Subject: Servo motor for rebuilt feed axes

We rebuild milling machines and fit about 400 new feed axes a year. For these we need a flange-mounted brushless servo motor. Our amplifiers give three phases at 210 V and 23 A. From that we want 7.3 kW at 3,000 rpm, which is 23 N m, and 69 N m for a second. A toothed belt may pull sideways with 800 N at the middle of the shaft end. The shafts lie level, and nothing has to be held at standstill. At creeping feed the motor must turn evenly, because ripple shows on the workpiece.

The machine has an IEC FF165 face: a 130 mm recess and four M10 screws on a 165 mm circle. Our pulleys take a 28 k6 x 60 mm shaft end with an 8 x 7 mm key. There is room for 420 mm behind the face, and for 100 mm from the shaft's axis to each side and below. The connectors point up and may reach 115 mm above the axis. Two fitters lift the motor, so keep it under 30 kg.

Our cables fit box receptacles with MIL-DTL-5015 shells: shell 20 with 7 contacts for power, shell 18 with 19 for signals. The amplifiers read a resolver, a brushless tachometer and Hall switches. Our fitters must be able to change and re-time these at the machine without cutting or soldering a lead.

The air reaches 40 °C and carries coolant mist and fine chips; we hose the machines down, so IP65. The motor sits on a heavy iron saddle.

We can pay €2,400 a motor. A small motor works will build it. It can spend at most €5,000 on tools for any one part, and its lathes bore true only to 125 mm deep from one side.

## Design

## What the axis asks of the motor

- **Torque:** 7,300 W / 314 rad/s = 23 N m, and 69 N m for a second.
- **Side load:** 800 N acts 30 mm ahead of the flange face. With bearings centred 22.5 and 255.5 mm behind that face, the front one carries 800 x 285.5 / 233 = 980 N.
- **Heat:** I estimate 340 W of loss at the rating. It must leave through a closed skin and the machine's saddle.
- **No brake:** the shafts lie level and nothing is held at standstill.

## Getting heat out of a closed body

| Choice | Alternative | Why it loses |
|---|---|---|
| Finned frame, no fan | Fan and cowl at the rear | It draws in mist and chips, and only 47 mm of the 420 mm is left for it |
| Frame in two lengths | One length of 176 mm | Its stator seat would end 148 mm deep, past the 125 mm that the lathes bore true; its 138 mm mouths would not admit the 140 mm stator |
| Aluminium body | Cast iron | 5.8 kg of aluminium becomes 15.5 kg, which takes the motor from 25 to about 35 kg |
| Sand-cast bells | Die casting | Its tools would exceed €5,000 a part |
| Feedback units in line | One beside the shaft, on a belt | Beside a 90 mm carrier, a second one reaches 135 mm from the axis; 100 is allowed |
| Receptacles on a flat of the housing | Terminal box on the crown | An 88 mm crown, a 30 mm box and a 20 mm shell make 138 mm; 115 is allowed |

The frame has 68 fins, 5 mm high. Each adds about 7.2 mm to the outline, so they double the 471 mm of a plain 150 mm round. Price settles the process: both lengths are sawn from one extruded profile, so one die serves both and no fins are cut from solid.

At the 97 °C I expect, the frame burns a hand that touches it, so the motor carries a hot-surface warning sign. The fins leave no flat place for it on the frame. It is therefore stuck on the back of the rear cover, which points away from the machine. It is a triangle with 50 mm sides, 47 mm wide over its rounded corners, of aluminium 0.5 mm thick.

## Holding the stator, and holding the motor together

The frame is shrunk onto the stack with 0.2 mm of interference. At 180 °C it opens by 140 x 23e-6 x 160 = 0.5 mm and slides on. The grip ends near 145 °C, when aluminium has outgrown steel by 0.2 mm. The stack is therefore also trapped between two shoulders, and a dowel in each frame length runs in a notch of the stack. There is 0.6 mm behind the stack, so that one extra 0.35 mm sheet cannot hold the seam open.

The frame's wall is 5 mm over the stack and 6 mm at its ends, too thin for M6 threads. Four M6 tie rods run outside it from the front bell to threads in the rear one. Their 83.5 mm radius nearly equals the 82.5 mm of the mounting screws, so they are turned 13.5° away. That leaves a finless land behind each mounting screw for its key.

I estimate 4.2 kN a rod when cold. Friction then holds 4 x 4,200 x 0.1 x 0.072 = 121 N m, or 85 with 30% less preload, against a peak of 69. Conical spring washers take up part of the hot frame's growth.

## Making 23 N m from 23 A

The stator has 36 slots and 6 poles. Each phase has six coils of nine turns. With an estimated 3.1 mWb a pole, a phase induces 4.44 x 150 Hz x 54 x 0.0031 x 0.95 = 106 V, or 183 V between lines. Then 1.73 x 183 x 23 = 7.3 kW. Seven 0.85 mm wires in parallel have 3.97 mm², so they carry 5.8 A/mm².

The magnets are Sm2Co17 with a remanence of about 1.05 T. SmCo5 at about 0.85 T would give only 7.3 x 0.85 / 1.05 = 5.9 kW at the same current.

For even running, the magnets stand in four rings, each turned 2.5° further. The four places divide one 10° slot pitch evenly. A stainless cage sets the places. A glass band, 0.5 mm thick, holds the magnets down: at 3,000 rpm each pulls 0.038 x 0.039 x 314² = 146 N, which puts about 9 MPa into the band. It clears the stator by 0.6 mm.

## Shaft, hub and bearings

The magnets sit on a keyed C45 hub. A one-piece rotor would need 42CrMo4 bar over 74 mm thick along its whole length, so price favours the hub. The hub is 148 mm long, and is bored from both ends because of the 125 mm limit. Its stepped bore finds the key first and grips only over the last 25 mm.

At the output keyway I count only a 24 mm round core: 800 N x 25 mm gives 15 MPa in bending, and 69 N m gives 25 MPa in torsion. Tripled for notches, these make √(45² + 3 x 75²) = 137 MPa; 42CrMo4 endures about 300. The output key sees about 39 MPa on its pulley side: 4.9 kN on 42 x 3 mm.

The front 6207 locates the shaft. The rear 6305 slides against a 120 N wave washer, so the frame can grow.

## Feedback that a fitter can change

Behind the rear bell come a Hall board with its magnet, the tachometer and the resolver. One nut holds all their rotors. Each of the two larger stators sits in a turned carrier under three lever clamps and can be turned for timing. The Hall board's slots allow 5° each way. The two carriers are the same part, which saves a set-up.

The stator's leads pass the rear bell in grommets and end, with the feedback leads, in sockets on two panels. The receptacles have pigtails with mating plugs. With the motor unbolted from the machine, the fitter takes off the cover, pulls three plugs, undoes four screws and draws off the housing.

Each phase uses two power contacts and two 2.5 mm² leads. The seventh contact is earth, on 4 mm².

## Keeping the hose out

A two-lip FKM seal closes the shaft. O-rings close the four spigots. Flat FKM gaskets lie under the cover and both receptacles. Screw holes into the feedback housing are blind or have a sealing ring.

## Pieces, materials and processes

| Piece | Material | Process, and what it asks |
|---|---|---|
| Two bells, feedback housing | A356 | Sand cast: draft, 3 mm fillets, 2.5 mm of machining stock; turned and milled |
| Frame lengths | 6063-T6 | Extruded, sawn, turned |
| Rear cover, carriers, Hall hub | 6061-T6 | Turned |
| Shaft, tie rods | 42CrMo4 | Shaft turned and ground; rods cut and threaded |
| Rotor hub, bearing retainer | C45 | Turned |
| Magnet cage | Stainless 304 | Laser-cut, rolled, welded |
| Balance plates | Brass C360 | Turned |
| Sensor clamps, spacer | Stainless 303 | Turned |
| Panels, nameplate | 5052-H32 | Laser-cut; the nameplate is rolled |
| Gaskets | FKM | Cut from sheet |
| Slot liners, wedges, separators | PPSU | Cut from film, channel and tube |
| Hall board | FR4 | Etched and populated |

Bought: the bonded stack of 371 sheets, wire, magnets, bearings, seals, tachometer, resolver, connectors, warning sign and fasteners.

## Order of building

1. Wind and varnish the stack, then shrink on both frame lengths.
2. Build the rotor, balance it, and press on the rear bearing and the front bell with its bearing. The circlip goes in through the seal's bore.
3. Guide the rotor in with a fixture, fit the rear bell, and tighten the tie rods crosswise.
4. Fit and time the feedback units, then the panels, housing, receptacles and cover.
5. Fit the shaft seal, output key, nameplate and warning sign last.

## Check against the brief

| Target | Verdict |
|---|---|
| 7.3 kW, 23 N m at 210 V, 23 A | Calculated for the air gap; iron and friction losses still come off and must be worked out. If the shaft falls short, the stack must grow. To be tested. I expect to need about 200 V at the terminals, so little is spare |
| 69 N m for a second | Shaft and joints carry it; magnets and winding to be tested. Open: the buyer must say if the amplifiers give 69 A, and up to what speed the axes need 69 N m; 3,000 rpm would take √(183² + 9 x (200² - 183²)) = 303 V, or at 210 V a winding of fewer turns and about 100 A |
| 800 N side load | Met: 137 MPa in the shaft against about 300, and 980 N on a front bearing rated about 26 kN: (26 / 0.98)³ = 18,700 million turns, or about 100,000 h at 3,000 rpm |
| Even running | To be tested |
| FF165 face, shaft end, receptacles | Met: 130 mm pilot, 12 mm holes on 165 mm; 28 k6 x 60 mm, key 8 x 7 mm; shells 20 and 18 with 7 and 19 pins, whose layout the buyer has yet to confirm |
| 420 mm behind the face | Met: 373 mm |
| 100 mm to sides and below | Met: 88 mm |
| 115 mm above the axis | Met: 102 mm |
| Under 30 kg | About 25 kg estimated; to be weighed |
| Feedback changed without cutting or soldering | Only with the motor unbolted, because the housing needs about 450 mm behind the face to come off, and with a contact extractor, because the tachometer and the resolver share a socket. The buyer hasn't yet said if unbolting is allowed; if not, the housing must be changed to come off within 420 mm |
| 40 °C air | To be tested; I expect the frame at 97 °C and the winding at 132 °C |
| IP65 | To be tested |
| 125 mm boring depth | Met: 113 mm at most from one side |
| €2,400; €5,000 of tools a part | Not costed: quotes for 400 a year are needed, also for the stack's stamping die; the shared profile, sand castings, separate hub and like carriers help to meet both limits |

Weak spots, of which the first three stay open:

- At peak each power contact carries 34.5 A for a second, against a continuous rating of 23 A. The contacts' makers must approve this.
- The signal plugs are good for 105 °C, close to the expected frame temperature. Plugs for 125 °C must replace them unless a heat run clears them.
- The winding's switch opens at 150 °C, and the frame loses its grip near 145 °C. If the whole motor soaks at that heat, the shoulders and dowels must hold the stack. Before release, the switch must change to one that opens below 145 °C, or the dowels be shown to hold 69 N m.
- To turn the Hall board, the fitter must first take off both carriers.
- Hung in free air, without the saddle to cool it, the motor gives less than its rating.

design.py (build123d, millimetres) builds the pieces and their assembly, and ends with product, the parts list, where each made piece names the folder of its shop programs. Its other words: bodies: what moves as one, the first standing still; joins: how the copies of a body hold; joints: a tree, each at 0 in the pose drawn; cables: drawn only; order: each copy with the way it comes from, and how far; show: about six seconds of the product at work; stands: false if it is held, hung or bolted down; mounted: what a wall, door or bench holds; in_place: wound, tied or threaded where it sits; carries: the load of its use; yearly: how many are made in a year; spec: the ratings, loads, sizes and flows of such a product; drives: what moves each axis; tools: tool points with their payload. Part 1 of 3:

FILE: design.py
"""Brushless servo motor, 7.3 kW, 210 V, 23 A, with Hall board, tachometer and resolver.

The shaft runs along x, with the flange face at x = 0. Each piece has the motor's axis as its z
and its top as its y; angles count from the far side (+y) over the top.
"""
import functools
import math

from build123d import *


# ---- Body
AXIS_HEIGHT = 88
BODY_D = 150  # the rear bell, and the roots of the fins
BARREL_D = 148  # the front bell at its flange, where the heads of the mounting bolts lie
FRAME_X = 54
FINS_X = 60
EXTENSION_X = 160
REAR_BELL_X = 230
FEEDBACK_X = 283
FEEDBACK_END_X = 367
DRAFT = 1
POCKET_DRAFT = 1.5
CAST_R = 3  # fillets of the castings
STOCK = 2.5  # machining stock of the castings
FIT = 0.04  # play of a small pilot
SPIGOT_FIT = 0.07  # play of the large spigots
PRESS = 0.03  # interference of a press fit
LEAD = 0.5  # lead-in chamfer
NOSE_R = 0.4  # root of a turned shoulder

# ---- Flange: IEC 60072 FF165, for four M10 socket screws
FLANGE_W = 165
FLANGE_D = 202
FLANGE_T = 16
FLANGE_CORNER_R = 8
FLANGE_EDGE_R = 2.5
PILOT_D, PILOT_H, PILOT_BORE = 130, 3.5, 116
RECESS_DEPTH = 2  # behind the shaft's shoulder, so that a hub runs clear
MOUNT_PCD, MOUNT_HOLE = 165, 12
MOUNT_SPOT_D, MOUNT_SPOT_DEPTH = 17, 1.5
MOUNT_ANGLES = (45, 135, 225, 315)

# ---- Tie rods
ROD_D = 6
ROD_PCD = 167
FIN_PITCH = 4.5  # degrees
ROD_TURN = MOUNT_ANGLES[0] - 3 * FIN_PITCH  # a land lies behind each mounting bolt, for its key
ROD_ANGLES = [ROD_TURN + 90 * k for k in range(4)]
ROD_X, ROD_L, ROD_THREAD = 0.5, 244, 28
ROD_NUT_BORE, ROD_NUT_DEPTH = 16, 10.5
ROD_TAP_DEPTH = 18
ROD_WASHER_D, ROD_WASHER_BORE, ROD_WASHER_T = 14, 7.4, 1.6
ROD_SPRING_BORE, ROD_SPRING_T, ROD_SPRING_H = 6.4, 1.5, 1.75  # DIN 6796, 2 high when free; takes up the growth of the hot frame

# ---- Dowels, in line under a tie rod: they clock each bell to the frame, and each length of the frame to the stack
DOWEL_D, DOWEL_L, DOWEL_PLAY = 3, 8, 0.1
DOWEL_ANGLE = ROD_ANGLES[3]
BELL_DOWEL_R, DOWEL_RIB_R = 72.3, 4
DOWEL_HOLE_DEPTH = DOWEL_L / 2 + 1
GUIDE_X, GUIDE_R = (EXTENSION_X - 8, EXTENSION_X + 14), 68  # these two stand radially, and run in a notch of the stack

# ---- Finned frame
FIN_D, FIN_BEVEL = 160, 3.5
FIN_ROOT, FIN_TIP, FIN_TIP_R = 4.4, 1.4, 0.6
FIN_PLACES = (1, 2, *range(4, 17), 18, 19)  # pitches from a tie rod; 3 and 17 are plain lands
FIN_ANGLES = [rod + FIN_PITCH * k for rod in ROD_ANGLES for k in FIN_PLACES]
EXTRUDED_BORE = 136
SPIGOT_D, SPIGOT_L, SPIGOT_BORE = 138, 8, 130  # of both bells
JOINT_D, JOINT_L = 145.6, 7  # spigot between the two lengths of the frame
BELL_RING_BORE, FEEDBACK_RING_BORE, CORD, GROOVE_W, GROOVE_LAND = 135, 133, 2, 2.7, 2.5  # O-rings of the bells, squeezed 25%
JOINT_RING_BORE, JOINT_CORD, JOINT_GROOVE_W = 144, 1, 1.3  # squeezed 20%

# ---- Nameplate
PLATE_X, PLATE_W, PLATE_L, PLATE_T, PLATE_CORNER_R = 167, 53, 88, 0.5, 3
PLATE_ANGLE = ROD_ANGLES[1] + 45
PLATE_SEAT_R = BODY_D / 2 + 0.3  # the fins are cut down to stubs
RIVET_D, RIVET_L, RIVET_HOLE, RIVET_EDGE = 2, 4, 2.3, 3
RIVET_SPREAD = 7 * FIN_PITCH  # degrees to each side: in the lands
RIVET_DEPTH = 3.9
RIVETS = [(x, PLATE_ANGLE + side * RIVET_SPREAD) for x in (PLATE_X + RIVET_EDGE, PLATE_X + PLATE_W - RIVET_EDGE) for side in (-1, 1)]

# ---- Stator: 36 slots, 6 poles, 18 coils of 9 turns in star
STATOR_D, STATOR_BORE = 140, 85
STACK_X, STACK_L = 72, 130
STACK_PLAY = 0.6  # behind the stack, which comes a sheet longer or shorter, so that the two lengths of the frame seat on each other
STATOR_PRESS = 0.2  # shrink fit: the frame goes on at 180 C and grips up to 145 C
SLOTS, POLES = 36, 6
SLOT_PITCH = 360 / SLOTS
TOOTH_W, SLOT_MOUTH = 3.8, 2.2
SLOT_SHOULDER_R, SLOT_FLOOR_R = 43.5, 61.5
NOTCH_R = GUIDE_R - 0.2  # floor of the four notches behind teeth
LINER_T, LINER_CUFF = 0.25, 3
WEDGE_T, WEDGE_LAP = 0.5, 3.5  # a channel whose legs lap the liner
COIL_R = SLOT_SHOULDER_R + WEDGE_T
COIL_SPAN = 5 * SLOT_PITCH
TIERS = [(43.2, 50.2), (50.6, 56.7), (57.1, 62.6)]  # end turns, one tier a phase, from radius to radius
TIER_R = [(inner + outer) / 2 for inner, outer in TIERS]
TIER_FROM, TIER_TO, NECK_ARC = 15, 28, 9.5
SEPARATOR_T, SEPARATOR_OVER = 0.3, 3  # outside each tier, and wider than it at both edges
SEPARATOR_R = [outer + 0.05 for _, outer in TIERS]
SEPARATOR_FROM, SEPARATOR_TO = TIER_FROM - SEPARATOR_OVER, TIER_TO + SEPARATOR_OVER
STATOR_TURN = ROD_ANGLES[1] - SLOT_PITCH / 2  # puts a notch at the dowels
PHASE_STEP = 120 / (POLES / 2)
WINDING_ANGLES = [STATOR_TURN + PHASE_STEP * k for k in range(3)]  # first slots of U, V and W: three like windings, none reversed
HALL_ANGLES = [a + COIL_SPAN / 2 + PHASE_STEP / 2 for a in WINDING_ANGLES]  # U, V, W: each switches where a line voltage passes zero
END_TURNS_X = STACK_X + STACK_L + TIER_TO
LEAD_TURN = 4  # degrees from the free ends of a winding to its lead and its tail
STAR_ANGLE, STAR_T, STAR_W, STAR_H = 50, 5.4, 12, 11
SWITCH_D, SWITCH_H, SWITCH_R = 9, 4.3, 45.5

# ---- Rotor
ROTOR_TURN = -45
AIR_GAP, BAND_T = 0.6, 0.5
MAGNET_D = STATOR_BORE - 2 * (AIR_GAP + BAND_T)
MAGNET_RINGS, MAGNET_ARC, MAGNET_GAP = 4, 47, 0.2
MAGNET_PITCH = STACK_L / MAGNET_RINGS
SKEW = SLOT_PITCH / MAGNET_RINGS  # from one ring of magnets to the next
GLUE = 0.03  # under the magnets and their cage
CAGE_T, CAGE_RIM, CAGE_PLAY = 1, 3, 0.15
CAGE_RIVET_Z, CAGE_RIVET_HOLE = 1.5 * MAGNET_PITCH, 2.1  # over the keyway
BALANCE_D, BALANCE_BORE, BALANCE_T, BALANCE_PRESS = MAGNET_D - 0.1, 56, 6, 0.08
HUB_D, HUB_X, HUB_L = 74, STACK_X - CAGE_RIM - BALANCE_T, STACK_L + 2 * (CAGE_RIM + BALANCE_T)
HUB_BORES, HUB_STEP_Z = (40, 38), 98  # stepped, so that the hub grips only over its last stretch
CORE_SEAT_L, CORE_PRESS, CORE_KEY_PLAY = 25, 0.05, 0.08

# ---- Shaft: end to IEC 60072, 28 k6 x 60, keys to DIN 6885, centre hole DIN 332 M10
END_D, END_L = 28, 60
CENTRE_THREAD, CENTRE_DEPTH = 10, 22
COLLAR_D, WAIST_D, NECK_D = 46, 39.5, 35
SEAL_LEAD, SEAL_LEAD_L = 1, 3  # the cone that the seal slides over
STEP_D, TAIL_D, TAIL_X = 22, 17, 287
TAIL_THREAD, TAIL_PITCH, SHAFT_END_X = 12, 1, 364
TAIL_NUT_D, TAIL_NUT_COLLAR_D, TAIL_NUT_H, TAIL_NUT_THREAD_L, TAIL_NUT_SLOT = 21, 18, 7.6, 5.5, 3  # GUK 12 x 1
JOURNAL = 0.01  # k5
OUTPUT_KEY = dict(w=8, h=7, length=50, depth=4, x=-END_L / 2, on=END_D)
CORE_KEY = dict(w=10, h=8, length=56, depth=5, x=HUB_X + CORE_SEAT_L + 32, on=WAIST_D)  # guides the hub before its seats grip
TAIL_KEY = dict(w=5, h=5, length=56, depth=3, x=317, on=TAIL_D)
KEY_PLAY = 0.3  # over a key
KEY_PRESS = 0.02  # keyways of the shaft, P9

# ---- Bearings and seal
FRONT_BEARING = dict(d=35, D=72, B=17, x=14)  # 6207
REAR_BEARING = dict(d=25, D=62, B=17, x=247)  # 6305
SEAL_D, SEAL_W = 52, 7
SEAL_SEAT_X = RECESS_DEPTH + LEAD + SEAL_W
BEARING_CLIP = dict(t=1.5, groove=33, slot=1.6, lug=5.6, back=3.9, gap=5, hole=2.5)  # DIN 471, 35
WAVE_D, WAVE_BORE, WAVE_T, WAVE_H = 61.6, 52.3, 0.7, 2.8  # 5.5 high when free
RETAINER_D, RETAINER_BORE, RETAINER_T, RETAINER_LIP, RETAINER_PCD = 98, 60, 6, 1.8, 86
RETAINER_GAP = 0.3  # to the hub, so that the lip clamps the outer ring
RETAINER_X = FRONT_BEARING["x"] + FRONT_BEARING["B"] + RETAINER_LIP
FRONT_HUB_X = RETAINER_X - RETAINER_GAP
RETAINER_ANGLES = (0, 90, 180, 270)
RETAINER_TAP_DEPTH = 12  # blind
SEALING_RING_D, SEALING_RING_BORE, SEALING_RING_T = 8, 5.5, 1  # DIN 7603

# ---- Bells
WALL = 10
FRONT_HUB_D, FRONT_BOSS_D = 86, 16
CIRCLIP_ROOM_D, CIRCLIP_ROOM_X, SEAL_BACK_D = 62, 11, 48  # the circlip goes in through the seal's bore
RIB_T, RIB_TOP, POCKET_R = 6, 28, 4
LOBE_R = 7
REAR_BELL_L = FEEDBACK_X - REAR_BELL_X
REAR_HUB_D, REAR_HUB_Z, REAR_HOLE_D = 74, 14, 30
RING_D, RING_BORE, RING_L = 136, 128, 7  # spigot for the feedback housing
GROMMET_D, GROMMET_HOLE, GROMMET_BORE, GROMMET_PANEL, GROMMET_LIP = 21, 16, 12, 2, 2
GROMMET_R, GROMMET_SEAT_D, GROMMET_SEAT_Z = 50.5, 22, 44.5
POWER_WAY, SWITCH_WAY = 160, 25  # the grommets' angles
EARTH_R, EARTH_ANGLE, EARTH_HEADING = 55, 228, 107

# ---- Feedback housing and cover
FEEDBACK_D, FEEDBACK_DRAFT = 176, 1.5
FEEDBACK_L = FEEDBACK_END_X - FEEDBACK_X
FEEDBACK_BORE, FEEDBACK_FLOOR = 159, 9  # at the floor
FEEDBACK_PCD, FEEDBACK_SPOT_D, FEEDBACK_GRIP, FEEDBACK_TAP_DEPTH = 148, 10, 7.5, 14
PAD_W, PAD_L, PAD_H, PAD_EDGE_R = 112, 51, 81, 8
CEILING_H = 69
COVER_D, COVER_T, COVER_EDGE_R = 173, 5, 4
COVER_PCD, COVER_BOSS_D, COVER_TAP_DEPTH = 158, 13, 12
COVER_ANGLES = [45 * k for k in range(8)]
COVER_PILOT_D, COVER_PILOT_L = 149, 2.5
GASKET_T, GASKET_SQUEEZED = 1, 0.8
COVER_GASKET_D = 171
COVER_X = FEEDBACK_END_X + GASKET_SQUEEZED
COVER_SEAT_Z = COVER_X - COVER_PILOT_L - FEEDBACK_X  # the pilot stops here, which sets the squeeze of the gasket
BONDING_Y = -47
BONDING_TAP_DEPTH = 10
SIGN_W, SIGN_T, SIGN_CORNER_R = 50, 0.5, 2  # hot-surface sign, on the back of the cover

# ---- Receptacles: MIL-DTL-5015 box mount, shell 20 (1 1/4-18) and shell 18 (1 1/8-18)
RECEPTACLE_X = 308
POWER = dict(y=-21, thread=31.75, flange=38.1, holes=29.4, back=28.5, hole=29, pin=2.4, spacing=7.8, rings=1)
SIGNAL = dict(y=21, thread=28.6, flange=35, holes=27, back=25.5, hole=26, pin=1, spacing=4.2, rings=2)
SHELL_FLANGE_T, SHELL_H, SHELL_THREAD_L, SHELL_WALL = 3.2, 20, 12, 1.8
SHELL_BACK_L, INSERT_H, PIN_H, CUP_L = 11, 5, 16, 6
INSERT_RIB, INSERT_RIB_W = 0.8, 2.5  # hold the insert in its shell and the pins in the insert
RECEPTACLE_TAP_DEPTH = 7  # blind
RECEPTACLE_Z = PAD_H + GASKET_SQUEEZED

# ---- Feedback units, in line on the shaft's tail
CARRIER_D, CARRIER_L, CARRIER_ROOM_D, CARRIER_ROOM_L = 90, 32, 71, 18
CARRIER_PILOT_D, CARRIER_PILOT_L, CARRIER_RECESS, CARRIER_PCD = 75, 2.5, 3, 82
CARRIER_ANGLES = (0, 90, 180, 270)
CARRIER_X = (FEEDBACK_X, FEEDBACK_X + CARRIER_L)
CARRIER_TURNS = (0, -90)
WINDOW_W, WINDOW_ANGLE = 35, 45  # for the leads, and for the finger that turns the tachometer's stator
WINDOW_ANGLES = [WINDOW_ANGLE - turn for turn in CARRIER_TURNS]
SENSOR_D, SENSOR_BODY_D, SENSOR_L, SENSOR_RIM_Z, SENSOR_RIM_L = 52.4, 47, 24, 6, 10  # size 21 servo mount
SENSOR_ROTOR_D, SENSOR_GAP, SENSOR_SEAT_Z = 33, 0.3, 20
SENSOR_X = [x + SENSOR_SEAT_Z - SENSOR_RIM_Z for x in CARRIER_X]
CLAMP_D, CLAMP_T, CLAMP_HEEL_FROM, CLAMP_PCD = 11, 2.5, 3, 59
CLAMP_HEEL = SENSOR_SEAT_Z + SENSOR_RIM_L - CARRIER_L + CARRIER_RECESS
CLAMP_ANGLES = [WINDOW_ANGLE + 60 + 120 * k for k in range(3)]
ACCESS_D = 4  # a key reaches the tachometer's clamps through the resolver's carrier
ACCESS_ANGLES = [a - CARRIER_TURNS[1] for a in CLAMP_ANGLES]
SPACER_D = 27
HALL_RING_D, HALL_RING_BORE, HALL_RING_T, HALL_FLANGE_T = 44, 30, 4, 3
BOARD_D, BOARD_BORE, BOARD_T, BOARD_HOLE, BOARD_SPACER_L = 69, 26, 1.6, 3.2, 3
BOARD_TAP_DEPTH = 7
BOARD_TRIM = 5  # degrees that its slots give to each side
HEADER_R, HEADER_W, HEADER_L, HEADER_H, HEADER_PITCH = 23.6, 14, 9.4, 6.4, 2  # Molex DuraClik
PLUG_W, PLUG_L, PLUG_H, PLUG_IN = 11.4, 9.6, 4.4, 6
LUG_W, LUG_T, LUG_L, LUG_TUBE_D, LUG_TUBE_L = 8.5, 1.7, 20, 4.8, 7
POWER_WIRE_D, SIGNAL_WIRE_D, SIGNAL_WIRE_PITCH = 2.4, 1, 1.2  # 2.5 mm2 and 0.25 mm2 in PTFE
EARTH_WIRE_D = 3.1  # 4 mm2 in PTFE, as thick as a core of the supply cable
TAIL_WIRE_D = 3.2  # a winding's seven wires in their sleeve
TIE_X, TIE_W, TIE_T, TIE_HEAD = 340, 4.8, 1.3, (5.6, 8, 7.9)  # holds the resolver's leads to its carrier
TIED_R = (CARRIER_D + SIGNAL_WIRE_PITCH) / 2
SENSOR_WAY = WINDOW_ANGLE + CARRIER_TURNS[1]  # the leads of tachometer and resolver

# ---- Plugs between motor and receptacles, so that the feedback housing comes off: two rows of ways each
SOCKET_R = 55.5
POWER_SOCKET = dict(angle=POWER_WAY, ways=8, pitch=5.7, w=26, h=14.5, length=30, plug=24, plug_in=12)  # Molex Mega-Fit
HALL_SOCKET = dict(angle=SWITCH_WAY, ways=8, pitch=3, w=14, h=8, length=17, plug=14, plug_in=7)  # Molex Micro-Fit
RESOLVER_SOCKET = dict(angle=-SWITCH_WAY, ways=10, pitch=3, w=17, h=8, length=17, plug=14, plug_in=7)
SOCKET_WALL, SOCKET_EAR, SOCKET_PLAY = 0.8, 1.5, 0.1
STANDOFF_L, STANDOFF_THREAD, STANDOFF_AF = 30, 8, 7  # M4
PANEL_X, PANEL_T, PANEL_D, PANEL_BORE, PANEL_CORNER_R = FEEDBACK_X + STANDOFF_L, 1.5, 134, 92, 3
POWER_PANEL = dict(middle=POWER_WAY, arc=56, posts=42, sockets=[POWER_SOCKET])
SIGNAL_PANEL = dict(middle=0, arc=76, posts=16, sockets=[HALL_SOCKET, RESOLVER_SOCKET])
STANDOFF_ANGLES = [panel["middle"] + side * panel["posts"] / 2 for panel in (POWER_PANEL, SIGNAL_PANEL) for side in (-1, 1)]

# ---- ISO metric threads: pitch and clearance hole
PITCH = {3: 0.5, 4: 0.7, 5: 0.8, 6: 1, 10: 1.5}
CLEARANCE = {3: 3.4, 4: 4.5, 5: 5.5, 6: 6.6}
SINK_D, SUNK_HEAD_D = 9.2, 8.96  # for ISO 10642 M4
HEAD_SINK = (SINK_D - SUNK_HEAD_D) / 2

UP = (Align.CENTER, Align.CENTER, Align.MIN)
DOWN = (Align.CENTER, Align.CENTER, Align.MAX)
FLIP = Rot(180, 0, 0)


def tan(degrees):
    return math.tan(math.radians(degrees))


def polar(r, degrees):
    return r * math.cos(math.radians(degrees)), r * math.sin(math.radians(degrees))


def bolt_circle(d, angles, z=0):
    return [(*polar(d / 2, a), z) for a in angles]


def half_section(*corners):
    """A turned outline through (r, z); "C" or "R" and a size after a corner break it."""
    with BuildSketch(Plane.XZ) as section:
        with BuildLine():
            Polyline(*[c[:2] for c in corners], close=True)
        make_face()
        for r, z, *edge in corners:
            if edge:
                (chamfer if edge[0] == "C" else fillet)(section.vertices().sort_by_distance((r, z, 0))[0], edge[1])
    return section.sketch


def tap_drill_depth(d, depth):
    return depth + 3 * PITCH[d]


@functools.cache
def tapped_hole(d, depth):
    """A blind thread below z = 0, with the rest of its tap drill and the drill's point."""
    core, drilled = (d - PITCH[d]) / 2, tap_drill_depth(d, depth)
    with BuildPart() as hole:
        revolve(half_section((0, 0), (d / 2, 0), (d / 2, -depth), (core, -depth), (core, -drilled), (0, -drilled - core * tan(20))), Axis.Z)
    return hole.part


def groove(r, z, width, root_d):
    """The corners of a groove in a round of radius r, from z on."""
    return [(r, z), (root_d / 2, z), (root_d / 2, z + width), (r, z + width)]


def cast_ring(bore, d, root, tip):
    """The section of a ring that stands on a cast face, with its stock, draft and fillets."""
    inner, outer, sunk = bore / 2 - STOCK, d / 2 + STOCK, root + math.copysign(1, root - tip)
    return half_section((inner - CAST_R, sunk), (inner - CAST_R, root), (inner - 0.3, root, "R", STOCK), (inner, tip), (outer, tip), (outer + 0.3, root, "R", STOCK),
                        (outer + CAST_R, root), (outer + CAST_R, sunk))


def keyway_top(key):
    return key["on"] / 2 - key["depth"] + key["h"] + KEY_PLAY


def hub_keyway(key, play=0):
    with BuildSketch() as way:
        Rectangle(keyway_top(key), key["w"] + play, align=(Align.MIN, Align.CENTER))
    return way.sketch


def radial(r, degrees, z):
    """A plane whose z points away from the axis."""
    return Plane((*polar(r, degrees), z), x_dir=(0, 0, 1), z_dir=(*polar(1, degrees), 0))


@functools.cache
def dowel_seat():
    """Reamed below z = 0 for half a dowel, with the rest of its drilled hole."""
    with BuildPart() as seat:
        Cylinder((DOWEL_D - PRESS) / 2, DOWEL_HOLE_DEPTH, align=DOWN)
        Cylinder((DOWEL_D - 0.2) / 2, DOWEL_HOLE_DEPTH + 1, align=DOWN)
    return seat.part


# ---------------------------------------------------------------- Front bell

SPIGOT_R = (SPIGOT_D - SPIGOT_FIT) / 2
FRONT_BELL_L = FRAME_X + SPIGOT_L
FRONT_BELL_PILOT = [(FLANGE_D / 2 + STOCK, 0), (PILOT_D / 2, 0, "R", NOSE_R), (PILOT_D / 2, -PILOT_H, "C", LEAD), (PILOT_BORE / 2 + 1, -PILOT_H)]
FRONT_BELL_RECESS = [(PILOT_BORE / 2 + 1, -PILOT_H), (PILOT_BORE / 2, -PILOT_H, "C", LEAD), (PILOT_BORE / 2, RECESS_DEPTH, "R", NOSE_R), (SEAL_D / 2, RECESS_DEPTH, "C", LEAD),
                     (SEAL_D / 2, SEAL_SEAT_X, "R", NOSE_R), (SEAL_BACK_D / 2, SEAL_SEAT_X)]
FRONT_BELL_BORE = [(RETAINER_D / 2 + 4, FRONT_HUB_X), (FRONT_BEARING["D"] / 2, FRONT_HUB_X, "C", LEAD), (FRONT_BEARING["D"] / 2, FRONT_BEARING["x"], "R", NOSE_R),
                   (CIRCLIP_ROOM_D / 2, FRONT_BEARING["x"]), (CIRCLIP_ROOM_D / 2, CIRCLIP_ROOM_X, "R", NOSE_R), (SEAL_BACK_D / 2, CIRCLIP_ROOM_X), (SEAL_BACK_D / 2, SEAL_SEAT_X)]
FRONT_BELL_SPIGOT = [(BODY_D / 2 + STOCK, FRAME_X), (SPIGOT_R, FRAME_X, "R", NOSE_R), (SPIGOT_R, FRONT_BELL_L, "C", 2 * LEAD), (SPIGOT_BORE / 2 - STOCK, FRONT_BELL_L)]
FRONT_BELL_GROOVE = groove(SPIGOT_R, FRAME_X + GROOVE_LAND, GROOVE_W, BELL_RING_BORE)


@functools.cache
def front_bell_casting():
    """As it leaves the sand, parted at the flange's face."""
    top, hub_top, shoulder = FRONT_BELL_L + STOCK, FRONT_HUB_X + STOCK, FRAME_X + STOCK
    foot, slimmed = BARREL_D / 2, (shoulder - FLANGE_T) * tan(DRAFT)
    wall_r = SPIGOT_BORE / 2 - (top - RIB_TOP) * tan(POCKET_DRAFT)
    seat_r, hole_r, pilot = FRONT_BEARING["D"] / 2 - STOCK, SEAL_BACK_D / 2 - STOCK, -PILOT_H - STOCK
    with BuildSketch() as hub:
        Circle(FRONT_HUB_D / 2)
        with Locations(*bolt_circle(RETAINER_PCD, RETAINER_ANGLES)):
            Circle(FRONT_BOSS_D / 2)
        offset(amount=POCKET_R)
        offset(amount=-POCKET_R)
    with BuildPart() as pocket:
        with BuildSketch(Plane.XY.offset(RIB_TOP)):
            with Locations((RIB_T / 2, RIB_T / 2)):
                Rectangle(wall_r, wall_r, align=Align.MIN)
            Circle(wall_r, mode=Mode.INTERSECT)
            add(hub.sketch, mode=Mode.SUBTRACT)
            offset(amount=-POCKET_R + 0.1)
            offset(amount=POCKET_R - 0.1)
        extrude(amount=WALL - RIB_TOP, taper=POCKET_DRAFT)
        fillet(pocket.faces().sort_by(Axis.Z)[0].edges(), CAST_R)
    with BuildPart() as bell:
        with BuildSketch(Plane.XY.offset(-STOCK)) as flange:
            Rectangle(FLANGE_W, FLANGE_W)
            Circle(FLANGE_D / 2, mode=Mode.INTERSECT)
            fillet(flange.vertices(), FLANGE_CORNER_R)
        extrude(amount=FLANGE_T + STOCK, taper=DRAFT)
        fillet(bell.faces().sort_by(Axis.Z)[-1].edges(), FLANGE_EDGE_R)
        # barrel, with stock for the spigot, and the pilot ring
        revolve(half_section((0, WALL), (foot + CAST_R + 1, WALL), (foot + CAST_R + 1, FLANGE_T), (foot, FLANGE_T, "R", CAST_R), (foot - slimmed, shoulder),
                             (SPIGOT_D / 2 + STOCK, shoulder, "R", 1.5), (SPIGOT_D / 2 + STOCK - 0.3, top), (SPIGOT_BORE / 2, top), (wall_r, RIB_TOP), (0, RIB_TOP)), Axis.Z)
        with Locations(*bolt_circle(2 * BELL_DOWEL_R, [DOWEL_ANGLE], FLANGE_T)):  # a rib for the dowel
            Cone(DOWEL_RIB_R + slimmed, DOWEL_RIB_R, shoulder - FLANGE_T, align=UP)
        revolve(cast_ring(PILOT_BORE, PILOT_D, -STOCK, pilot), Axis.Z)
        # bearing hub with its screw bosses, and four pockets between ribs
        extrude(Pos(0, 0, RIB_TOP) * hub.sketch, hub_top - RIB_TOP, taper=POCKET_DRAFT)
        with PolarLocations(0, len(RETAINER_ANGLES)):
            add(pocket.part, mode=Mode.SUBTRACT)
        revolve(half_section((0, -STOCK), (hole_r - 0.7, -STOCK), (hole_r, FRONT_BEARING["x"] + STOCK), (seat_r - 0.7, FRONT_BEARING["x"] + STOCK, "R", CAST_R),
                             (seat_r, hub_top), (0, hub_top)), Axis.Z, mode=Mode.SUBTRACT)
    return bell.part


def make_front_bell():
    front, back = -PILOT_H - 2 * STOCK, FRONT_BELL_L + 2 * STOCK
    with BuildPart() as bell:
        add(front_bell_casting())
        revolve(half_section((0, front), (FRONT_BELL_PILOT[0][0], front), *FRONT_BELL_PILOT[:-1], *FRONT_BELL_RECESS[1:], *FRONT_BELL_BORE[-2::-1],
                             (FRONT_BELL_BORE[0][0], back), (0, back)), Axis.Z, mode=Mode.SUBTRACT)
        revolve(half_section(*FRONT_BELL_SPIGOT[:2], *FRONT_BELL_GROOVE, *FRONT_BELL_SPIGOT[2:], (FRONT_BELL_SPIGOT[-1][0], back), (FRONT_BELL_SPIGOT[0][0], back)),
                Axis.Z, mode=Mode.SUBTRACT)
        with Locations(*bolt_circle(MOUNT_PCD, MOUNT_ANGLES, FLANGE_T)):
            CounterBoreHole(MOUNT_HOLE / 2, MOUNT_SPOT_D / 2, MOUNT_SPOT_DEPTH, FLANGE_T)
        with Locations(*[Location(p, (180, 0, 0)) for p in bolt_circle(ROD_PCD, ROD_ANGLES)]):
            CounterBoreHole(CLEARANCE[ROD_D] / 2, ROD_NUT_BORE / 2, ROD_NUT_DEPTH, FLANGE_T + 1)
        with Locations(*bolt_circle(RETAINER_PCD, RETAINER_ANGLES, FRONT_HUB_X)):
            add(tapped_hole(4, RETAINER_TAP_DEPTH), mode=Mode.SUBTRACT)
        with Locations(*bolt_circle(2 * BELL_DOWEL_R, [DOWEL_ANGLE], FRAME_X)):
            add(dowel_seat(), mode=Mode.SUBTRACT)
    return bell.part


RETAINER_OUTSIDE = [(RETAINER_BORE / 2, -RETAINER_LIP), ((FRONT_BEARING["D"] - 2 * FIT) / 2, -RETAINER_LIP, "C", LEAD), ((FRONT_BEARING["D"] - 2 * FIT) / 2, 0, "R", NOSE_R),
                    (RETAINER_D / 2, 0, "C", LEAD), (RETAINER_D / 2, RETAINER_T)]


def make_bearing_retainer():
    with BuildPart() as retainer:
        revolve(half_section(*RETAINER_OUTSIDE, (RETAINER_BORE / 2, RETAINER_T)), Axis.Z)
        with Locations(*bolt_circle(RETAINER_PCD, RETAINER_ANGLES, RETAINER_T)):
            CounterSinkHole(CLEARANCE[4] / 2, SINK_D / 2, counter_sink_angle=90)
    return retainer.part


# ---------------------------------------------------------------- Finned frame


def frame_outline():
    """The extruded section's corners, anticlockwise; those of a fin's tip carry their radius."""
    root, tip = math.degrees(FIN_ROOT / BODY_D), math.degrees(FIN_TIP / FIN_D)
    return [[polar(BODY_D / 2, a - root), (*polar(FIN_D / 2, a - tip), FIN_TIP_R), (*polar(FIN_D / 2, a + tip), FIN_TIP_R), polar(BODY_D / 2, a + root)] for a in FIN_ANGLES]


@functools.cache
def frame_section():
    fins = frame_outline()
    with BuildSketch() as section:
        with BuildLine():
            for fin, following in zip(fins, fins[1:] + fins[:1]):
                FilletPolyline(*[corner[:2] for corner in fin], radius=FIN_TIP_R)
                RadiusArc(fin[-1], following[0], -BODY_D / 2)
        make_face()
    return section.sketch


HOUSING_L = EXTENSION_X - FRAME_X
JOINT_R = (JOINT_D - SPIGOT_FIT) / 2
FIN_CLEAR_R = FIN_D / 2 + 1
HOUSING_BORE = [(JOINT_R, HOUSING_L + JOINT_L), (STATOR_D / 2, HOUSING_L + JOINT_L, "C", LEAD), (STATOR_D / 2, STACK_X - FRAME_X, "R", NOSE_R), (SPIGOT_D / 2, STACK_X - FRAME_X),
                (SPIGOT_D / 2, 0, "C", 2 * LEAD), (BODY_D / 2 - 1, 0)]
FIN_FOOT_R, FIN_RISE = FIN_D / 2 - FIN_BEVEL, FIN_BEVEL + 1
HOUSING_FRONT = [(BODY_D / 2 - 1, 0), (BODY_D / 2, 0, "C", 0.3), (BODY_D / 2, FINS_X - FRAME_X), (FIN_FOOT_R, FINS_X - FRAME_X), (FIN_CLEAR_R, FINS_X - FRAME_X + FIN_RISE)]
HOUSING_JOINT = [(FIN_CLEAR_R, HOUSING_L - 1 - LEAD), (FIN_D / 2 - LEAD, HOUSING_L), (JOINT_R, HOUSING_L, "R", NOSE_R), (JOINT_R, HOUSING_L + JOINT_L, "C", LEAD),
                 (STATOR_D / 2, HOUSING_L + JOINT_L)]
HOUSING_GROOVE = groove(JOINT_R, HOUSING_L + GROOVE_LAND, JOINT_GROOVE_W, JOINT_RING_BORE)


def make_stator_housing():
    with BuildPart() as housing:
        extrude(frame_section(), HOUSING_L + JOINT_L)
        revolve(half_section(*HOUSING_BORE[1:-1], *HOUSING_FRONT[1:], *HOUSING_JOINT[:3], *HOUSING_GROOVE, HOUSING_JOINT[3]), Axis.Z, mode=Mode.INTERSECT)
        with Locations(*bolt_circle(2 * BELL_DOWEL_R, [DOWEL_ANGLE])):
            Cylinder((DOWEL_D + DOWEL_PLAY) / 2, DOWEL_HOLE_DEPTH, align=UP, mode=Mode.SUBTRACT)
        with Locations(radial(GUIDE_R, DOWEL_ANGLE, GUIDE_X[0] - FRAME_X)):
            Cylinder((DOWEL_D - PRESS) / 2, DOWEL_L, align=UP, mode=Mode.SUBTRACT)
    return housing.part


EXTENSION_L = REAR_BELL_X - EXTENSION_X
EXTENSION_SEAT_L = STACK_X + STACK_L + STACK_PLAY - EXTENSION_X
EXTENSION_BORE = [(BODY_D / 2, 0), (JOINT_D / 2, 0, "C", LEAD), (JOINT_D / 2, JOINT_L + LEAD, "R", NOSE_R), (STATOR_D / 2, JOINT_L + LEAD, "C", LEAD),
                  (STATOR_D / 2, EXTENSION_SEAT_L, "R", NOSE_R), (SPIGOT_D / 2, EXTENSION_SEAT_L), (SPIGOT_D / 2, EXTENSION_L, "C", 2 * LEAD), (BODY_D / 2, EXTENSION_L)]
EXTENSION_REAR = [(FIN_FOOT_R, EXTENSION_L), (FIN_CLEAR_R, EXTENSION_L - FIN_RISE)]
PLATE_SEAT_ANGLES = (PLATE_ANGLE - RIVET_SPREAD, PLATE_ANGLE + RIVET_SPREAD)


def make_housing_extension():
    with BuildPart() as extension:
        extrude(frame_section(), EXTENSION_L)
        revolve(half_section(*EXTENSION_BORE[1:-1], *EXTENSION_REAR, (FIN_CLEAR_R, 1 + LEAD), (FIN_D / 2 - LEAD, 0)), Axis.Z, mode=Mode.INTERSECT)
        # seat of the nameplate, from land to land
        seat = half_section((PLATE_SEAT_R, 0), (FIN_CLEAR_R, 0), (FIN_CLEAR_R, EXTENSION_L), (PLATE_SEAT_R, EXTENSION_L))
        revolve(Rot(0, 0, PLATE_SEAT_ANGLES[0]) * seat, Axis.Z, 2 * RIVET_SPREAD, mode=Mode.SUBTRACT)
        with Locations(*[radial(BODY_D / 2, a, x - EXTENSION_X) for x, a in RIVETS]):
            Cylinder(RIVET_D / 2, 2 * RIVET_DEPTH, mode=Mode.SUBTRACT)
        with Locations(*bolt_circle(2 * BELL_DOWEL_R, [DOWEL_ANGLE], EXTENSION_L)):
            Cylinder((DOWEL_D + DOWEL_PLAY) / 2, DOWEL_HOLE_DEPTH, align=DOWN, mode=Mode.SUBTRACT)
        with Locations(radial(GUIDE_R, DOWEL_ANGLE, GUIDE_X[1] - EXTENSION_X)):
            Cylinder((DOWEL_D - PRESS) / 2, DOWEL_L, align=UP, mode=Mode.SUBTRACT)
    return extension.part


def make_nameplate():
    """Rolled about its y axis, with its middle on z = 0; the lettering is left off."""
    middle = PLATE_SEAT_R + PLATE_T / 2
    with BuildPart() as plate:
        with BuildSketch(Plane.XZ):
            Polygon((0, -PLATE_SEAT_R), *[(side * PLATE_L * math.tan(PLATE_L / 2 / middle), PLATE_L - PLATE_SEAT_R) for side in (1, -1)], align=None)
            with Locations((0, -PLATE_SEAT_R)):
                Circle(PLATE_SEAT_R + PLATE_T, mode=Mode.INTERSECT)
                Circle(PLATE_SEAT_R, mode=Mode.SUBTRACT)
        extrude(amount=PLATE_W / 2, both=True)
        fillet(plate.edges().filter_by(lambda e: e.length < 2 * PLATE_T), PLATE_CORNER_R)
        with Locations(*[Pos(0, y * (PLATE_W / 2 - RIVET_EDGE), -PLATE_SEAT_R) * Rot(0, side * RIVET_SPREAD, 0) for y in (-1, 1) for side in (-1, 1)]):
            Cylinder(RIVET_HOLE / 2, FIN_D / 2, align=UP, mode=Mode.SUBTRACT)
    return plate.part


def make_tie_rod():
    with BuildPart() as rod:
        Cylinder(ROD_D / 2, ROD_L, align=UP)
        chamfer(rod.edges().filter_by(GeomType.CIRCLE), LEAD)
    return rod.part


def make_dowel():
    with BuildPart() as dowel:
        Cylinder(DOWEL_D / 2, DOWEL_L, align=UP)
        chamfer(dowel.edges().filter_by(GeomType.CIRCLE), 0.1 * DOWEL_D)
    return dowel.part


# ---------------------------------------------------------------- Rear bell

WAVE_Z = REAR_BEARING["x"] + REAR_BEARING["B"] + WAVE_H - REAR_BELL_X
RING_R = (RING_D - SPIGOT_FIT) / 2
RECESS_Z = REAR_BELL_L - CARRIER_RECESS
REAR_BELL_CLEAR_R = ROD_PCD / 2 + LOBE_R + STOCK
REAR_BELL_SPIGOT = [(REAR_BELL_CLEAR_R, 0), (SPIGOT_R, 0, "R", NOSE_R), (SPIGOT_R, -SPIGOT_L, "C", 2 * LEAD), (SPIGOT_BORE / 2 - STOCK, -SPIGOT_L)]
REAR_BELL_GROOVE = groove(SPIGOT_R, -GROOVE_LAND, -GROOVE_W, BELL_RING_BORE)
REAR_BELL_BORE = [(REAR_HUB_D / 2 + STOCK, REAR_HUB_Z), ((REAR_BEARING["D"] + JOURNAL * 2) / 2, REAR_HUB_Z, "C", 2 * LEAD), ((REAR_BEARING["D"] + JOURNAL * 2) / 2, WAVE_Z, "R", 0.2),
                  (REAR_BEARING["d"], WAVE_Z), (REAR_BEARING["d"], WAVE_Z + 1, "R", 0.2), (REAR_HOLE_D / 2, WAVE_Z + 1), (REAR_HOLE_D / 2, RECESS_Z)]
REAR_BELL_RING = [(REAR_BELL_CLEAR_R, REAR_BELL_L), (RING_R, REAR_BELL_L, "R", NOSE_R), (RING_R, REAR_BELL_L + RING_L, "C", 2 * LEAD), (RING_BORE / 2 + 1, REAR_BELL_L + RING_L)]
REAR_BELL_RING_GROOVE = groove(RING_R, REAR_BELL_L + GROOVE_LAND, GROOVE_W, FEEDBACK_RING_BORE)
REAR_BELL_BACK = [(RING_BORE / 2 + 1, REAR_BELL_L + RING_L), (RING_BORE / 2, REAR_BELL_L + RING_L, "C", LEAD), (RING_BORE / 2, REAR_BELL_L, "R", NOSE_R),
                  (CARRIER_PILOT_D / 2, REAR_BELL_L, "C", LEAD), (CARRIER_PILOT_D / 2, RECESS_Z, "R", NOSE_R), (REAR_HOLE_D / 2, RECESS_Z)]
GROMMET_SEATS = bolt_circle(2 * GROMMET_R, (POWER_WAY, SWITCH_WAY), GROMMET_SEAT_Z)


@functools.cache
def rear_bell_casting():
    """As it leaves the sand, parted at the face that meets the frame."""
    front, back, floor, hub_top = -SPIGOT_L - STOCK, REAR_BELL_L + STOCK, REAR_BELL_L - WALL, REAR_HUB_Z - STOCK
    seat_r, hole_r = REAR_BEARING["D"] / 2 - STOCK, REAR_HOLE_D / 2 - STOCK
    square = ROD_PCD / math.sqrt(2) + 2 * LOBE_R
    with BuildPart() as bell:
        with BuildSketch(Plane.XY.offset(-STOCK)) as outline:
            RectangleRounded(square, square, LOBE_R, rotation=ROD_TURN - 45)
            Circle(BODY_D / 2 + LEAD)
            fillet(outline.vertices().filter_by(lambda v: abs(math.hypot(v.X, v.Y) - BODY_D / 2 - LEAD) < 0.01 and abs(v.Y) > 0.01), CAST_R)
        extrude(amount=back + STOCK, taper=DRAFT)
        # stock for both spigots
        revolve(cast_ring(SPIGOT_BORE, SPIGOT_D, -STOCK, front), Axis.Z)
        revolve(cast_ring(RING_BORE, RING_D, back, back + RING_L), Axis.Z)
        # the room for the end turns and their leads, round the bearing hub
        revolve(half_section((0, front), (SPIGOT_BORE / 2, front), (SPIGOT_BORE / 2 - (floor - front) * tan(POCKET_DRAFT), floor, "R", CAST_R),
                             (REAR_HUB_D / 2 + (floor - hub_top) * tan(POCKET_DRAFT), floor, "R", CAST_R), (REAR_HUB_D / 2, hub_top), (seat_r, hub_top),
                             (seat_r - 0.7, WAVE_Z - STOCK, "R", CAST_R), (hole_r, WAVE_Z - STOCK), (hole_r - 0.7, back), (0, back)), Axis.Z, mode=Mode.SUBTRACT)
    return bell.part


def make_rear_bell():
    front, back = -SPIGOT_L - 2 * STOCK, REAR_BELL_L + RING_L + 2 * STOCK
    with BuildPart() as bell:
        add(rear_bell_casting())
        revolve(half_section(*REAR_BELL_SPIGOT[:2], *REAR_BELL_GROOVE, *REAR_BELL_SPIGOT[2:], (REAR_BELL_SPIGOT[-1][0], front), (REAR_BELL_CLEAR_R, front)), Axis.Z, mode=Mode.SUBTRACT)
        revolve(half_section((0, front), (REAR_BELL_BORE[0][0], front), *REAR_BELL_BORE, *REAR_BELL_BACK[-2:0:-1], REAR_BELL_RING[2], *REAR_BELL_RING_GROOVE[::-1],
                             *REAR_BELL_RING[1::-1], (REAR_BELL_CLEAR_R, back), (0, back)), Axis.Z, mode=Mode.SUBTRACT)
        with Locations(*[Location(p, (180, 0, 0)) for p in bolt_circle(ROD_PCD, ROD_ANGLES)]):
            add(tapped_hole(ROD_D, ROD_TAP_DEPTH), mode=Mode.SUBTRACT)
        with Locations(Location(polar(BELL_DOWEL_R, DOWEL_ANGLE)) * FLIP):
            add(dowel_seat(), mode=Mode.SUBTRACT)
        with Locations(*bolt_circle(FEEDBACK_PCD, ROD_ANGLES, REAR_BELL_L)):
            add(tapped_hole(5, FEEDBACK_TAP_DEPTH), mode=Mode.SUBTRACT)
        with Locations(*bolt_circle(CLAMP_PCD, CLAMP_ANGLES, RECESS_Z)):
            add(tapped_hole(3, BOARD_TAP_DEPTH), mode=Mode.SUBTRACT)
        with Locations(*bolt_circle(CARRIER_PCD, CARRIER_ANGLES, REAR_BELL_L), *bolt_circle(2 * SOCKET_R, STANDOFF_ANGLES, REAR_BELL_L)):
            Cylinder(4 / 2, WALL + CAST_R, align=DOWN, mode=Mode.SUBTRACT)
        with Locations((*polar(EARTH_R, EARTH_ANGLE), REAR_BELL_L)):
            Cylinder(5 / 2, WALL, align=DOWN, mode=Mode.SUBTRACT)
        # ways for the leads: a panel for each grommet between two spot faces
        with Locations(*GROMMET_SEATS):
            Cylinder(GROMMET_HOLE / 2, GROMMET_PANEL, align=UP, mode=Mode.SUBTRACT)
            Cylinder(GROMMET_SEAT_D / 2, WALL, align=DOWN, mode=Mode.SUBTRACT)
            with Locations((0, 0, GROMMET_PANEL)):
                Cylinder(GROMMET_SEAT_D / 2, WALL, align=UP, mode=Mode.SUBTRACT)
    return bell.part


# ---------------------------------------------------------------- Feedback housing and cover

FEEDBACK_CLEAR_R = math.hypot(PAD_W / 2, PAD_H + STOCK) + 1
FEEDBACK_FRONT = [(FEEDBACK_CLEAR_R, 0), (RING_D / 2, 0, "C", 2 * LEAD), (RING_D / 2, FEEDBACK_FLOOR + STOCK)]
FEEDBACK_REAR = [(FEEDBACK_D / 2, FEEDBACK_L), (COVER_PILOT_D / 2, FEEDBACK_L, "C", LEAD), (COVER_PILOT_D / 2, COVER_SEAT_Z, "R", NOSE_R), (RING_D / 2, COVER_SEAT_Z)]
PAD_CENTRE = RECEPTACLE_X - FEEDBACK_X


def flange_holes(shell):
    return [(i * shell["holes"] / 2, k * shell["holes"] / 2) for i in (-1, 1) for k in (-1, 1)]


def on_pad(y):
    return Plane((y, PAD_H, PAD_CENTRE), x_dir=(0, 0, 1), z_dir=(0, 1, 0))


@functools.cache
def feedback_housing_casting():
    """As it leaves the sand, parted at the face that meets the rear bell."""
    back, deep = FEEDBACK_L + STOCK, FEEDBACK_L + STOCK - FEEDBACK_FLOOR
    grown = deep * tan(DRAFT)
    with BuildPart() as pad:
        with BuildSketch(Plane.XY.offset(-STOCK)):
            with Locations((0, PAD_H + STOCK)):
                RectangleRounded(PAD_W + 1, PAD_H, PAD_EDGE_R + 1, align=(Align.CENTER, Align.MAX))
        extrude(amount=PAD_L + STOCK, taper=DRAFT)
        fillet(pad.faces().sort_by(Axis.Z)[-1].edges(), CAST_R)
    with BuildPart() as room:
        with Locations((0, 0, FEEDBACK_FLOOR)):
            Cone(FEEDBACK_BORE / 2, FEEDBACK_BORE / 2 + grown, deep, align=UP)
        with Locations(*[Pos(0, 0, FEEDBACK_FLOOR) * Rot(0, 0, a) * Pos(COVER_PCD / 2, 0) for a in COVER_ANGLES]):
            Cone(COVER_BOSS_D / 2 + grown, COVER_BOSS_D / 2, deep, align=UP, mode=Mode.SUBTRACT)
        fillet([e for e in room.edges() if e.bounding_box().size.Z > deep / 2 and abs(e.center().Y) > 1], CAST_R)
        # the wall is thicker under the receptacles
        with BuildSketch(Plane.YZ):
            Polygon((CEILING_H, 0), (FEEDBACK_D, 0), (FEEDBACK_D, PAD_L + WALL), (FEEDBACK_BORE / 2 + 2, PAD_L + WALL), (CEILING_H + PAD_L * tan(DRAFT), PAD_L), align=None)
        extrude(amount=PAD_W / 2, both=True, mode=Mode.SUBTRACT)
        fillet(room.faces().sort_by(Axis.Z)[0].edges(), STOCK)
        slope = room.faces().filter_by(GeomType.PLANE).filter_by(lambda f: PAD_L < f.center().Z < FEEDBACK_L)
        fillet([e for e in slope.edges() if e.center().Z > PAD_L + 0.1], 2)
    with BuildPart() as housing:
        with Locations((0, 0, -STOCK)):
            Cone(FEEDBACK_D / 2, FEEDBACK_D / 2 - (back + STOCK) * tan(FEEDBACK_DRAFT), back + STOCK, align=UP)
        add(pad.part)
        fillet([e for e in housing.edges(Select.NEW) if e.center().Z > 0 and e.center().Y > 1], CAST_R)
        add(room.part, mode=Mode.SUBTRACT)
        with Locations((0, 0, -STOCK)):
            Cone(RING_D / 2 - STOCK - 0.3, RING_D / 2 - STOCK, FEEDBACK_FLOOR + STOCK, align=UP, mode=Mode.SUBTRACT)
    return housing.part


def make_feedback_housing():
    front, back = -2 * STOCK, FEEDBACK_L + 2 * STOCK
    with BuildPart() as housing:
        add(feedback_housing_casting())
        revolve(half_section((0, front), (FEEDBACK_CLEAR_R, front), *FEEDBACK_FRONT, *FEEDBACK_REAR[::-1], (FEEDBACK_D / 2, back), (0, back)), Axis.Z, mode=Mode.SUBTRACT)
        with Locations((0, PAD_H, 0)):  # the pad is milled a little below the crown
            Box(FEEDBACK_D, 2 * WALL, PAD_L, align=(Align.CENTER, Align.MIN, Align.MIN), mode=Mode.SUBTRACT)
        for shell in (POWER, SIGNAL):
            with Locations(on_pad(shell["y"])):
                Cylinder(shell["hole"] / 2, 2 * WALL, align=DOWN, mode=Mode.SUBTRACT)
                with Locations(*flange_holes(shell)):
                    add(tapped_hole(3, RECEPTACLE_TAP_DEPTH), mode=Mode.SUBTRACT)
        with Locations(on_pad(BONDING_Y)):
            add(tapped_hole(4, BONDING_TAP_DEPTH), mode=Mode.SUBTRACT)
        with Locations(*bolt_circle(FEEDBACK_PCD, ROD_ANGLES, FEEDBACK_GRIP)):
            Cylinder(CLEARANCE[5] / 2, FEEDBACK_GRIP, align=DOWN, mode=Mode.SUBTRACT)
            Cylinder(FEEDBACK_SPOT_D / 2, FEEDBACK_L, align=UP, mode=Mode.SUBTRACT)
        with Locations(*bolt_circle(COVER_PCD, COVER_ANGLES, FEEDBACK_L)):
            add(tapped_hole(4, COVER_TAP_DEPTH), mode=Mode.SUBTRACT)
    return housing.part


COVER_PILOT_R = COVER_PILOT_D / 2 - FIT
COVER_INSIDE = [(0, -COVER_PILOT_L), (COVER_PILOT_R, -COVER_PILOT_L, "C", LEAD), (COVER_PILOT_R, 0, "R", NOSE_R), (COVER_D / 2, 0, "C", LEAD), (COVER_D / 2, COVER_T)]
COVER_OUTSIDE = [(0, COVER_T), (COVER_D / 2, COVER_T, "R", COVER_EDGE_R), (COVER_D / 2, COVER_T - COVER_EDGE_R - 0.2)]


def make_rear_cover():
    with BuildPart() as cover:
        revolve(half_section(*COVER_INSIDE[:-1], *COVER_OUTSIDE[1::-1]), Axis.Z)
        with Locations(*bolt_circle(COVER_PCD, COVER_ANGLES, COVER_T)):
            CounterSinkHole(CLEARANCE[4] / 2, SINK_D / 2, counter_sink_angle=90)
    return cover.part


def make_warning_sign():
    """A triangle with its point up; the print is left off."""
    with BuildPart() as sign:
        with BuildSketch() as outline:
            Polygon(*[polar(SIGN_W / math.sqrt(3), a) for a in (90, 210, 330)], align=None)
            fillet(outline.vertices(), SIGN_CORNER_R)
        extrude(amount=SIGN_T)
    return sign.part

def make_cover_gasket():
    with BuildPart() as gasket:
        with BuildSketch():
            Circle(COVER_GASKET_D / 2)
            Circle(COVER_PILOT_D / 2 + LEAD, mode=Mode.SUBTRACT)
            with Locations(*bolt_circle(COVER_PCD, COVER_ANGLES)):
                Circle(CLEARANCE[4] / 2, mode=Mode.SUBTRACT)
        extrude(amount=GASKET_T)
    return gasket.part


def flange_corner_r(shell):
    return (shell["flange"] - shell["holes"]) / 2


def receptacle_flange(shell, bore):
    with BuildSketch() as flange:
        RectangleRounded(shell["flange"], shell["flange"], flange_corner_r(shell))
        Circle(bore / 2, mode=Mode.SUBTRACT)
        with Locations(*flange_holes(shell)):
            Circle(CLEARANCE[3] / 2, mode=Mode.SUBTRACT)
    return flange.sketch


def make_power_gasket():
    with BuildPart() as gasket:
        extrude(receptacle_flange(POWER, POWER["hole"]), GASKET_T)
    return gasket.part


def make_signal_gasket():
    with BuildPart() as gasket:
        extrude(receptacle_flange(SIGNAL, SIGNAL["hole"]), GASKET_T)
    return gasket.part


# ---------------------------------------------------------------- Stator

SLOT_END_CENTRE = (SLOT_FLOOR_R + TOOTH_W / 2) / (1 + math.sin(math.radians(SLOT_PITCH / 2)))
SLOT_END_R = SLOT_FLOOR_R - SLOT_END_CENTRE
NOTCH_ANGLES = [SLOT_PITCH / 2 + 90 * k for k in range(4)]


def slot_corners(inset, start):
    """One flank of a slot along x, between parallel teeth: its inner end, and where it meets the round floor."""
    across, along = polar(SLOT_END_R - inset, SLOT_PITCH / 2)
    return (start, across - (SLOT_END_CENTRE - along - start) * tan(SLOT_PITCH / 2)), (SLOT_END_CENTRE - along, across)


def slot_section(inset, start):
    (x0, y0), (x1, y1) = slot_corners(inset, start)
    with BuildSketch() as slot:
        with BuildLine():
            Polyline((x1, y1), (x0, y0), (x0, -y0), (x1, -y1))
            ThreePointArc((x1, -y1), (SLOT_FLOOR_R - inset, 0), (x1, y1))
        make_face()
    return slot.sketch


def make_stator_stack():  # 371 sheets of 0.35, bonded by their stamper and drawn as one
    slot = slot_section(0, SLOT_SHOULDER_R)
    with BuildPart() as stack:
        Cylinder((STATOR_D + STATOR_PRESS) / 2, STACK_L, align=UP)
        chamfer(stack.edges().filter_by(GeomType.CIRCLE), LEAD)
        with BuildSketch():
            Circle(STATOR_BORE / 2)
            with PolarLocations(0, SLOTS):
                add(slot)
            with PolarLocations(SLOT_SHOULDER_R, SLOTS):
                Rectangle(2 * SLOT_MOUTH, SLOT_MOUTH)
            with Locations(*[Rot(0, 0, a) * Pos(NOTCH_R, 0) for a in NOTCH_ANGLES]):
                Rectangle(DOWEL_L, DOWEL_D + DOWEL_PLAY, align=(Align.MIN, Align.CENTER))
        extrude(amount=STACK_L, mode=Mode.SUBTRACT)
    return stack.part


LINER_L = STACK_L + 2 * LINER_CUFF
WEDGE_END_R = SLOT_SHOULDER_R + WEDGE_LAP


def make_slot_liner():
    outside, inside = slot_section(0, SLOT_SHOULDER_R), slot_section(LINER_T, SLOT_SHOULDER_R - 1)
    with BuildPart() as liner:
        with BuildSketch():
            add(outside)
            add(inside, mode=Mode.SUBTRACT)
        extrude(amount=LINER_L)
    return liner.part


def wedge_section(inset):
    """The wedge's outside, or its inside at an inset of its thickness."""
    (x0, y0), (x1, y1) = [slot_corners(LINER_T + inset, r)[0] for r in (SLOT_SHOULDER_R + inset, WEDGE_END_R)]
    with BuildSketch() as section:
        Polygon((x0, -y0), (x1, -y1), (x1, y1), (x0, y0), align=None)
        fillet(section.vertices().group_by(Axis.X)[0], 2 * WEDGE_T - inset)
    return section.sketch


def make_slot_wedge():
    outside, inside = wedge_section(0), wedge_section(WEDGE_T)
    with BuildPart() as wedge:
        with BuildSketch():
            add(outside)
            add(inside, mode=Mode.SUBTRACT)
        extrude(amount=LINER_L)
    return wedge.part


def phase_winding(inner, outer):
    """Six coils in series, wound left and right in turn, each in two slots five apart, with their end turns in one tier.
    Each neck, from slot to tier, wears a glass sleeve that isn't drawn."""
    half, cuff = NECK_ARC / 2, Pos(0, 0, -LINER_CUFF)
    mouth, under_wedge, behind_wedge = slot_section(LINER_T, COIL_R), wedge_section(WEDGE_T), slot_section(LINER_T, WEDGE_END_R)
    with BuildSketch(Plane.XY.offset(-SEPARATOR_FROM)) as neck:
        with BuildLine():
            Polyline(polar(outer, half), (inner, inner * tan(half)), (inner, -inner * tan(half)), polar(outer, -half))
            ThreePointArc(polar(outer, -half), (outer, 0), polar(outer, half))
        make_face()
    with BuildPart() as bow:
        tier = half_section((inner, -TIER_FROM), (outer, -TIER_FROM), (outer, -TIER_TO), (inner, -TIER_TO))
        revolve(Rot(0, 0, -SLOT_PITCH / 2 + 0.2) * tier, Axis.Z, COIL_SPAN + SLOT_PITCH - 0.4)
        fillet(bow.edges().filter_by(GeomType.LINE).group_by(Axis.Z)[0], 5)
        fillet([e for e in bow.edges() if e.center().Z < -TIER_FROM - 0.01 and abs(e.length - (outer - inner)) > 0.01], 1.5)
    with BuildPart() as side:
        extrude([(cuff * part).face() for part in (under_wedge, behind_wedge)], STACK_L / 2 + LINER_CUFF, dir=(0, 0, 1))
        loft([cuff * mouth, neck.sketch], ruled=True)
        extrude(neck.sketch, SEPARATOR_OVER, dir=(0, 0, -1))
    with BuildPart() as coil:
        add([side.part, Rot(0, 0, COIL_SPAN) * side.part, bow.part])
        mirror(about=Plane.XY.offset(STACK_L / 2))
    with BuildPart() as jumper:
        with BuildSketch(Plane.XZ.rotated((0, 0, COIL_SPAN))):
            with Locations(((inner + outer) / 2, STACK_L + TIER_FROM + 4)):
                Circle(TAIL_WIRE_D / 2)
        revolve(axis=Axis.Z, revolution_arc=SLOT_PITCH)
    with BuildPart() as winding:
        with PolarLocations(0, POLES):
            add(coil.part)
        with PolarLocations(0, POLES - 1, angular_range=360 - 360 / POLES):
            add(jumper.part)
    return winding.part


def make_winding_u():
    return phase_winding(*TIERS[0])


def make_winding_v():
    return phase_winding(*TIERS[1])


def make_winding_w():
    return phase_winding(*TIERS[2])


def phase_separator(r):
    return tube(2 * (r + SEPARATOR_T), 2 * r, SEPARATOR_TO - SEPARATOR_FROM)


def make_inner_separator():
    return phase_separator(SEPARATOR_R[0])


def make_outer_separator():
    return phase_separator(SEPARATOR_R[1])


def make_end_wrap():
    return phase_separator(SEPARATOR_R[2])


def make_star_splice():
    with BuildPart() as splice:
        Box(STAR_T, STAR_W, STAR_H, align=UP)
        fillet(splice.edges().filter_by(Axis.Y), 1.5)
    return splice.part


def make_thermal_switch():
    with BuildPart() as switch:
        Cylinder(SWITCH_D / 2, SWITCH_H, align=UP)
        fillet(switch.edges().filter_by(GeomType.CIRCLE), 0.8)
    return switch.part


# ---------------------------------------------------------------- Rotor

FRONT_SHOULDER_X = FRONT_BEARING["x"] + FRONT_BEARING["B"]
REAR_SEAT_X = HUB_X + HUB_STEP_Z
CORE_SEATS = [((d + CORE_PRESS) / 2, x, x + CORE_SEAT_L) for d, x in zip(HUB_BORES, (HUB_X, REAR_SEAT_X))]
TAIL_END_X = SENSOR_X[1] + SENSOR_L - 1
FRONT_JOURNAL_R, REAR_JOURNAL_R = (FRONT_BEARING["d"] + JOURNAL) / 2, (REAR_BEARING["d"] + JOURNAL) / 2
END_R, TAIL_R = (END_D + JOURNAL) / 2, (TAIL_D - PRESS) / 2
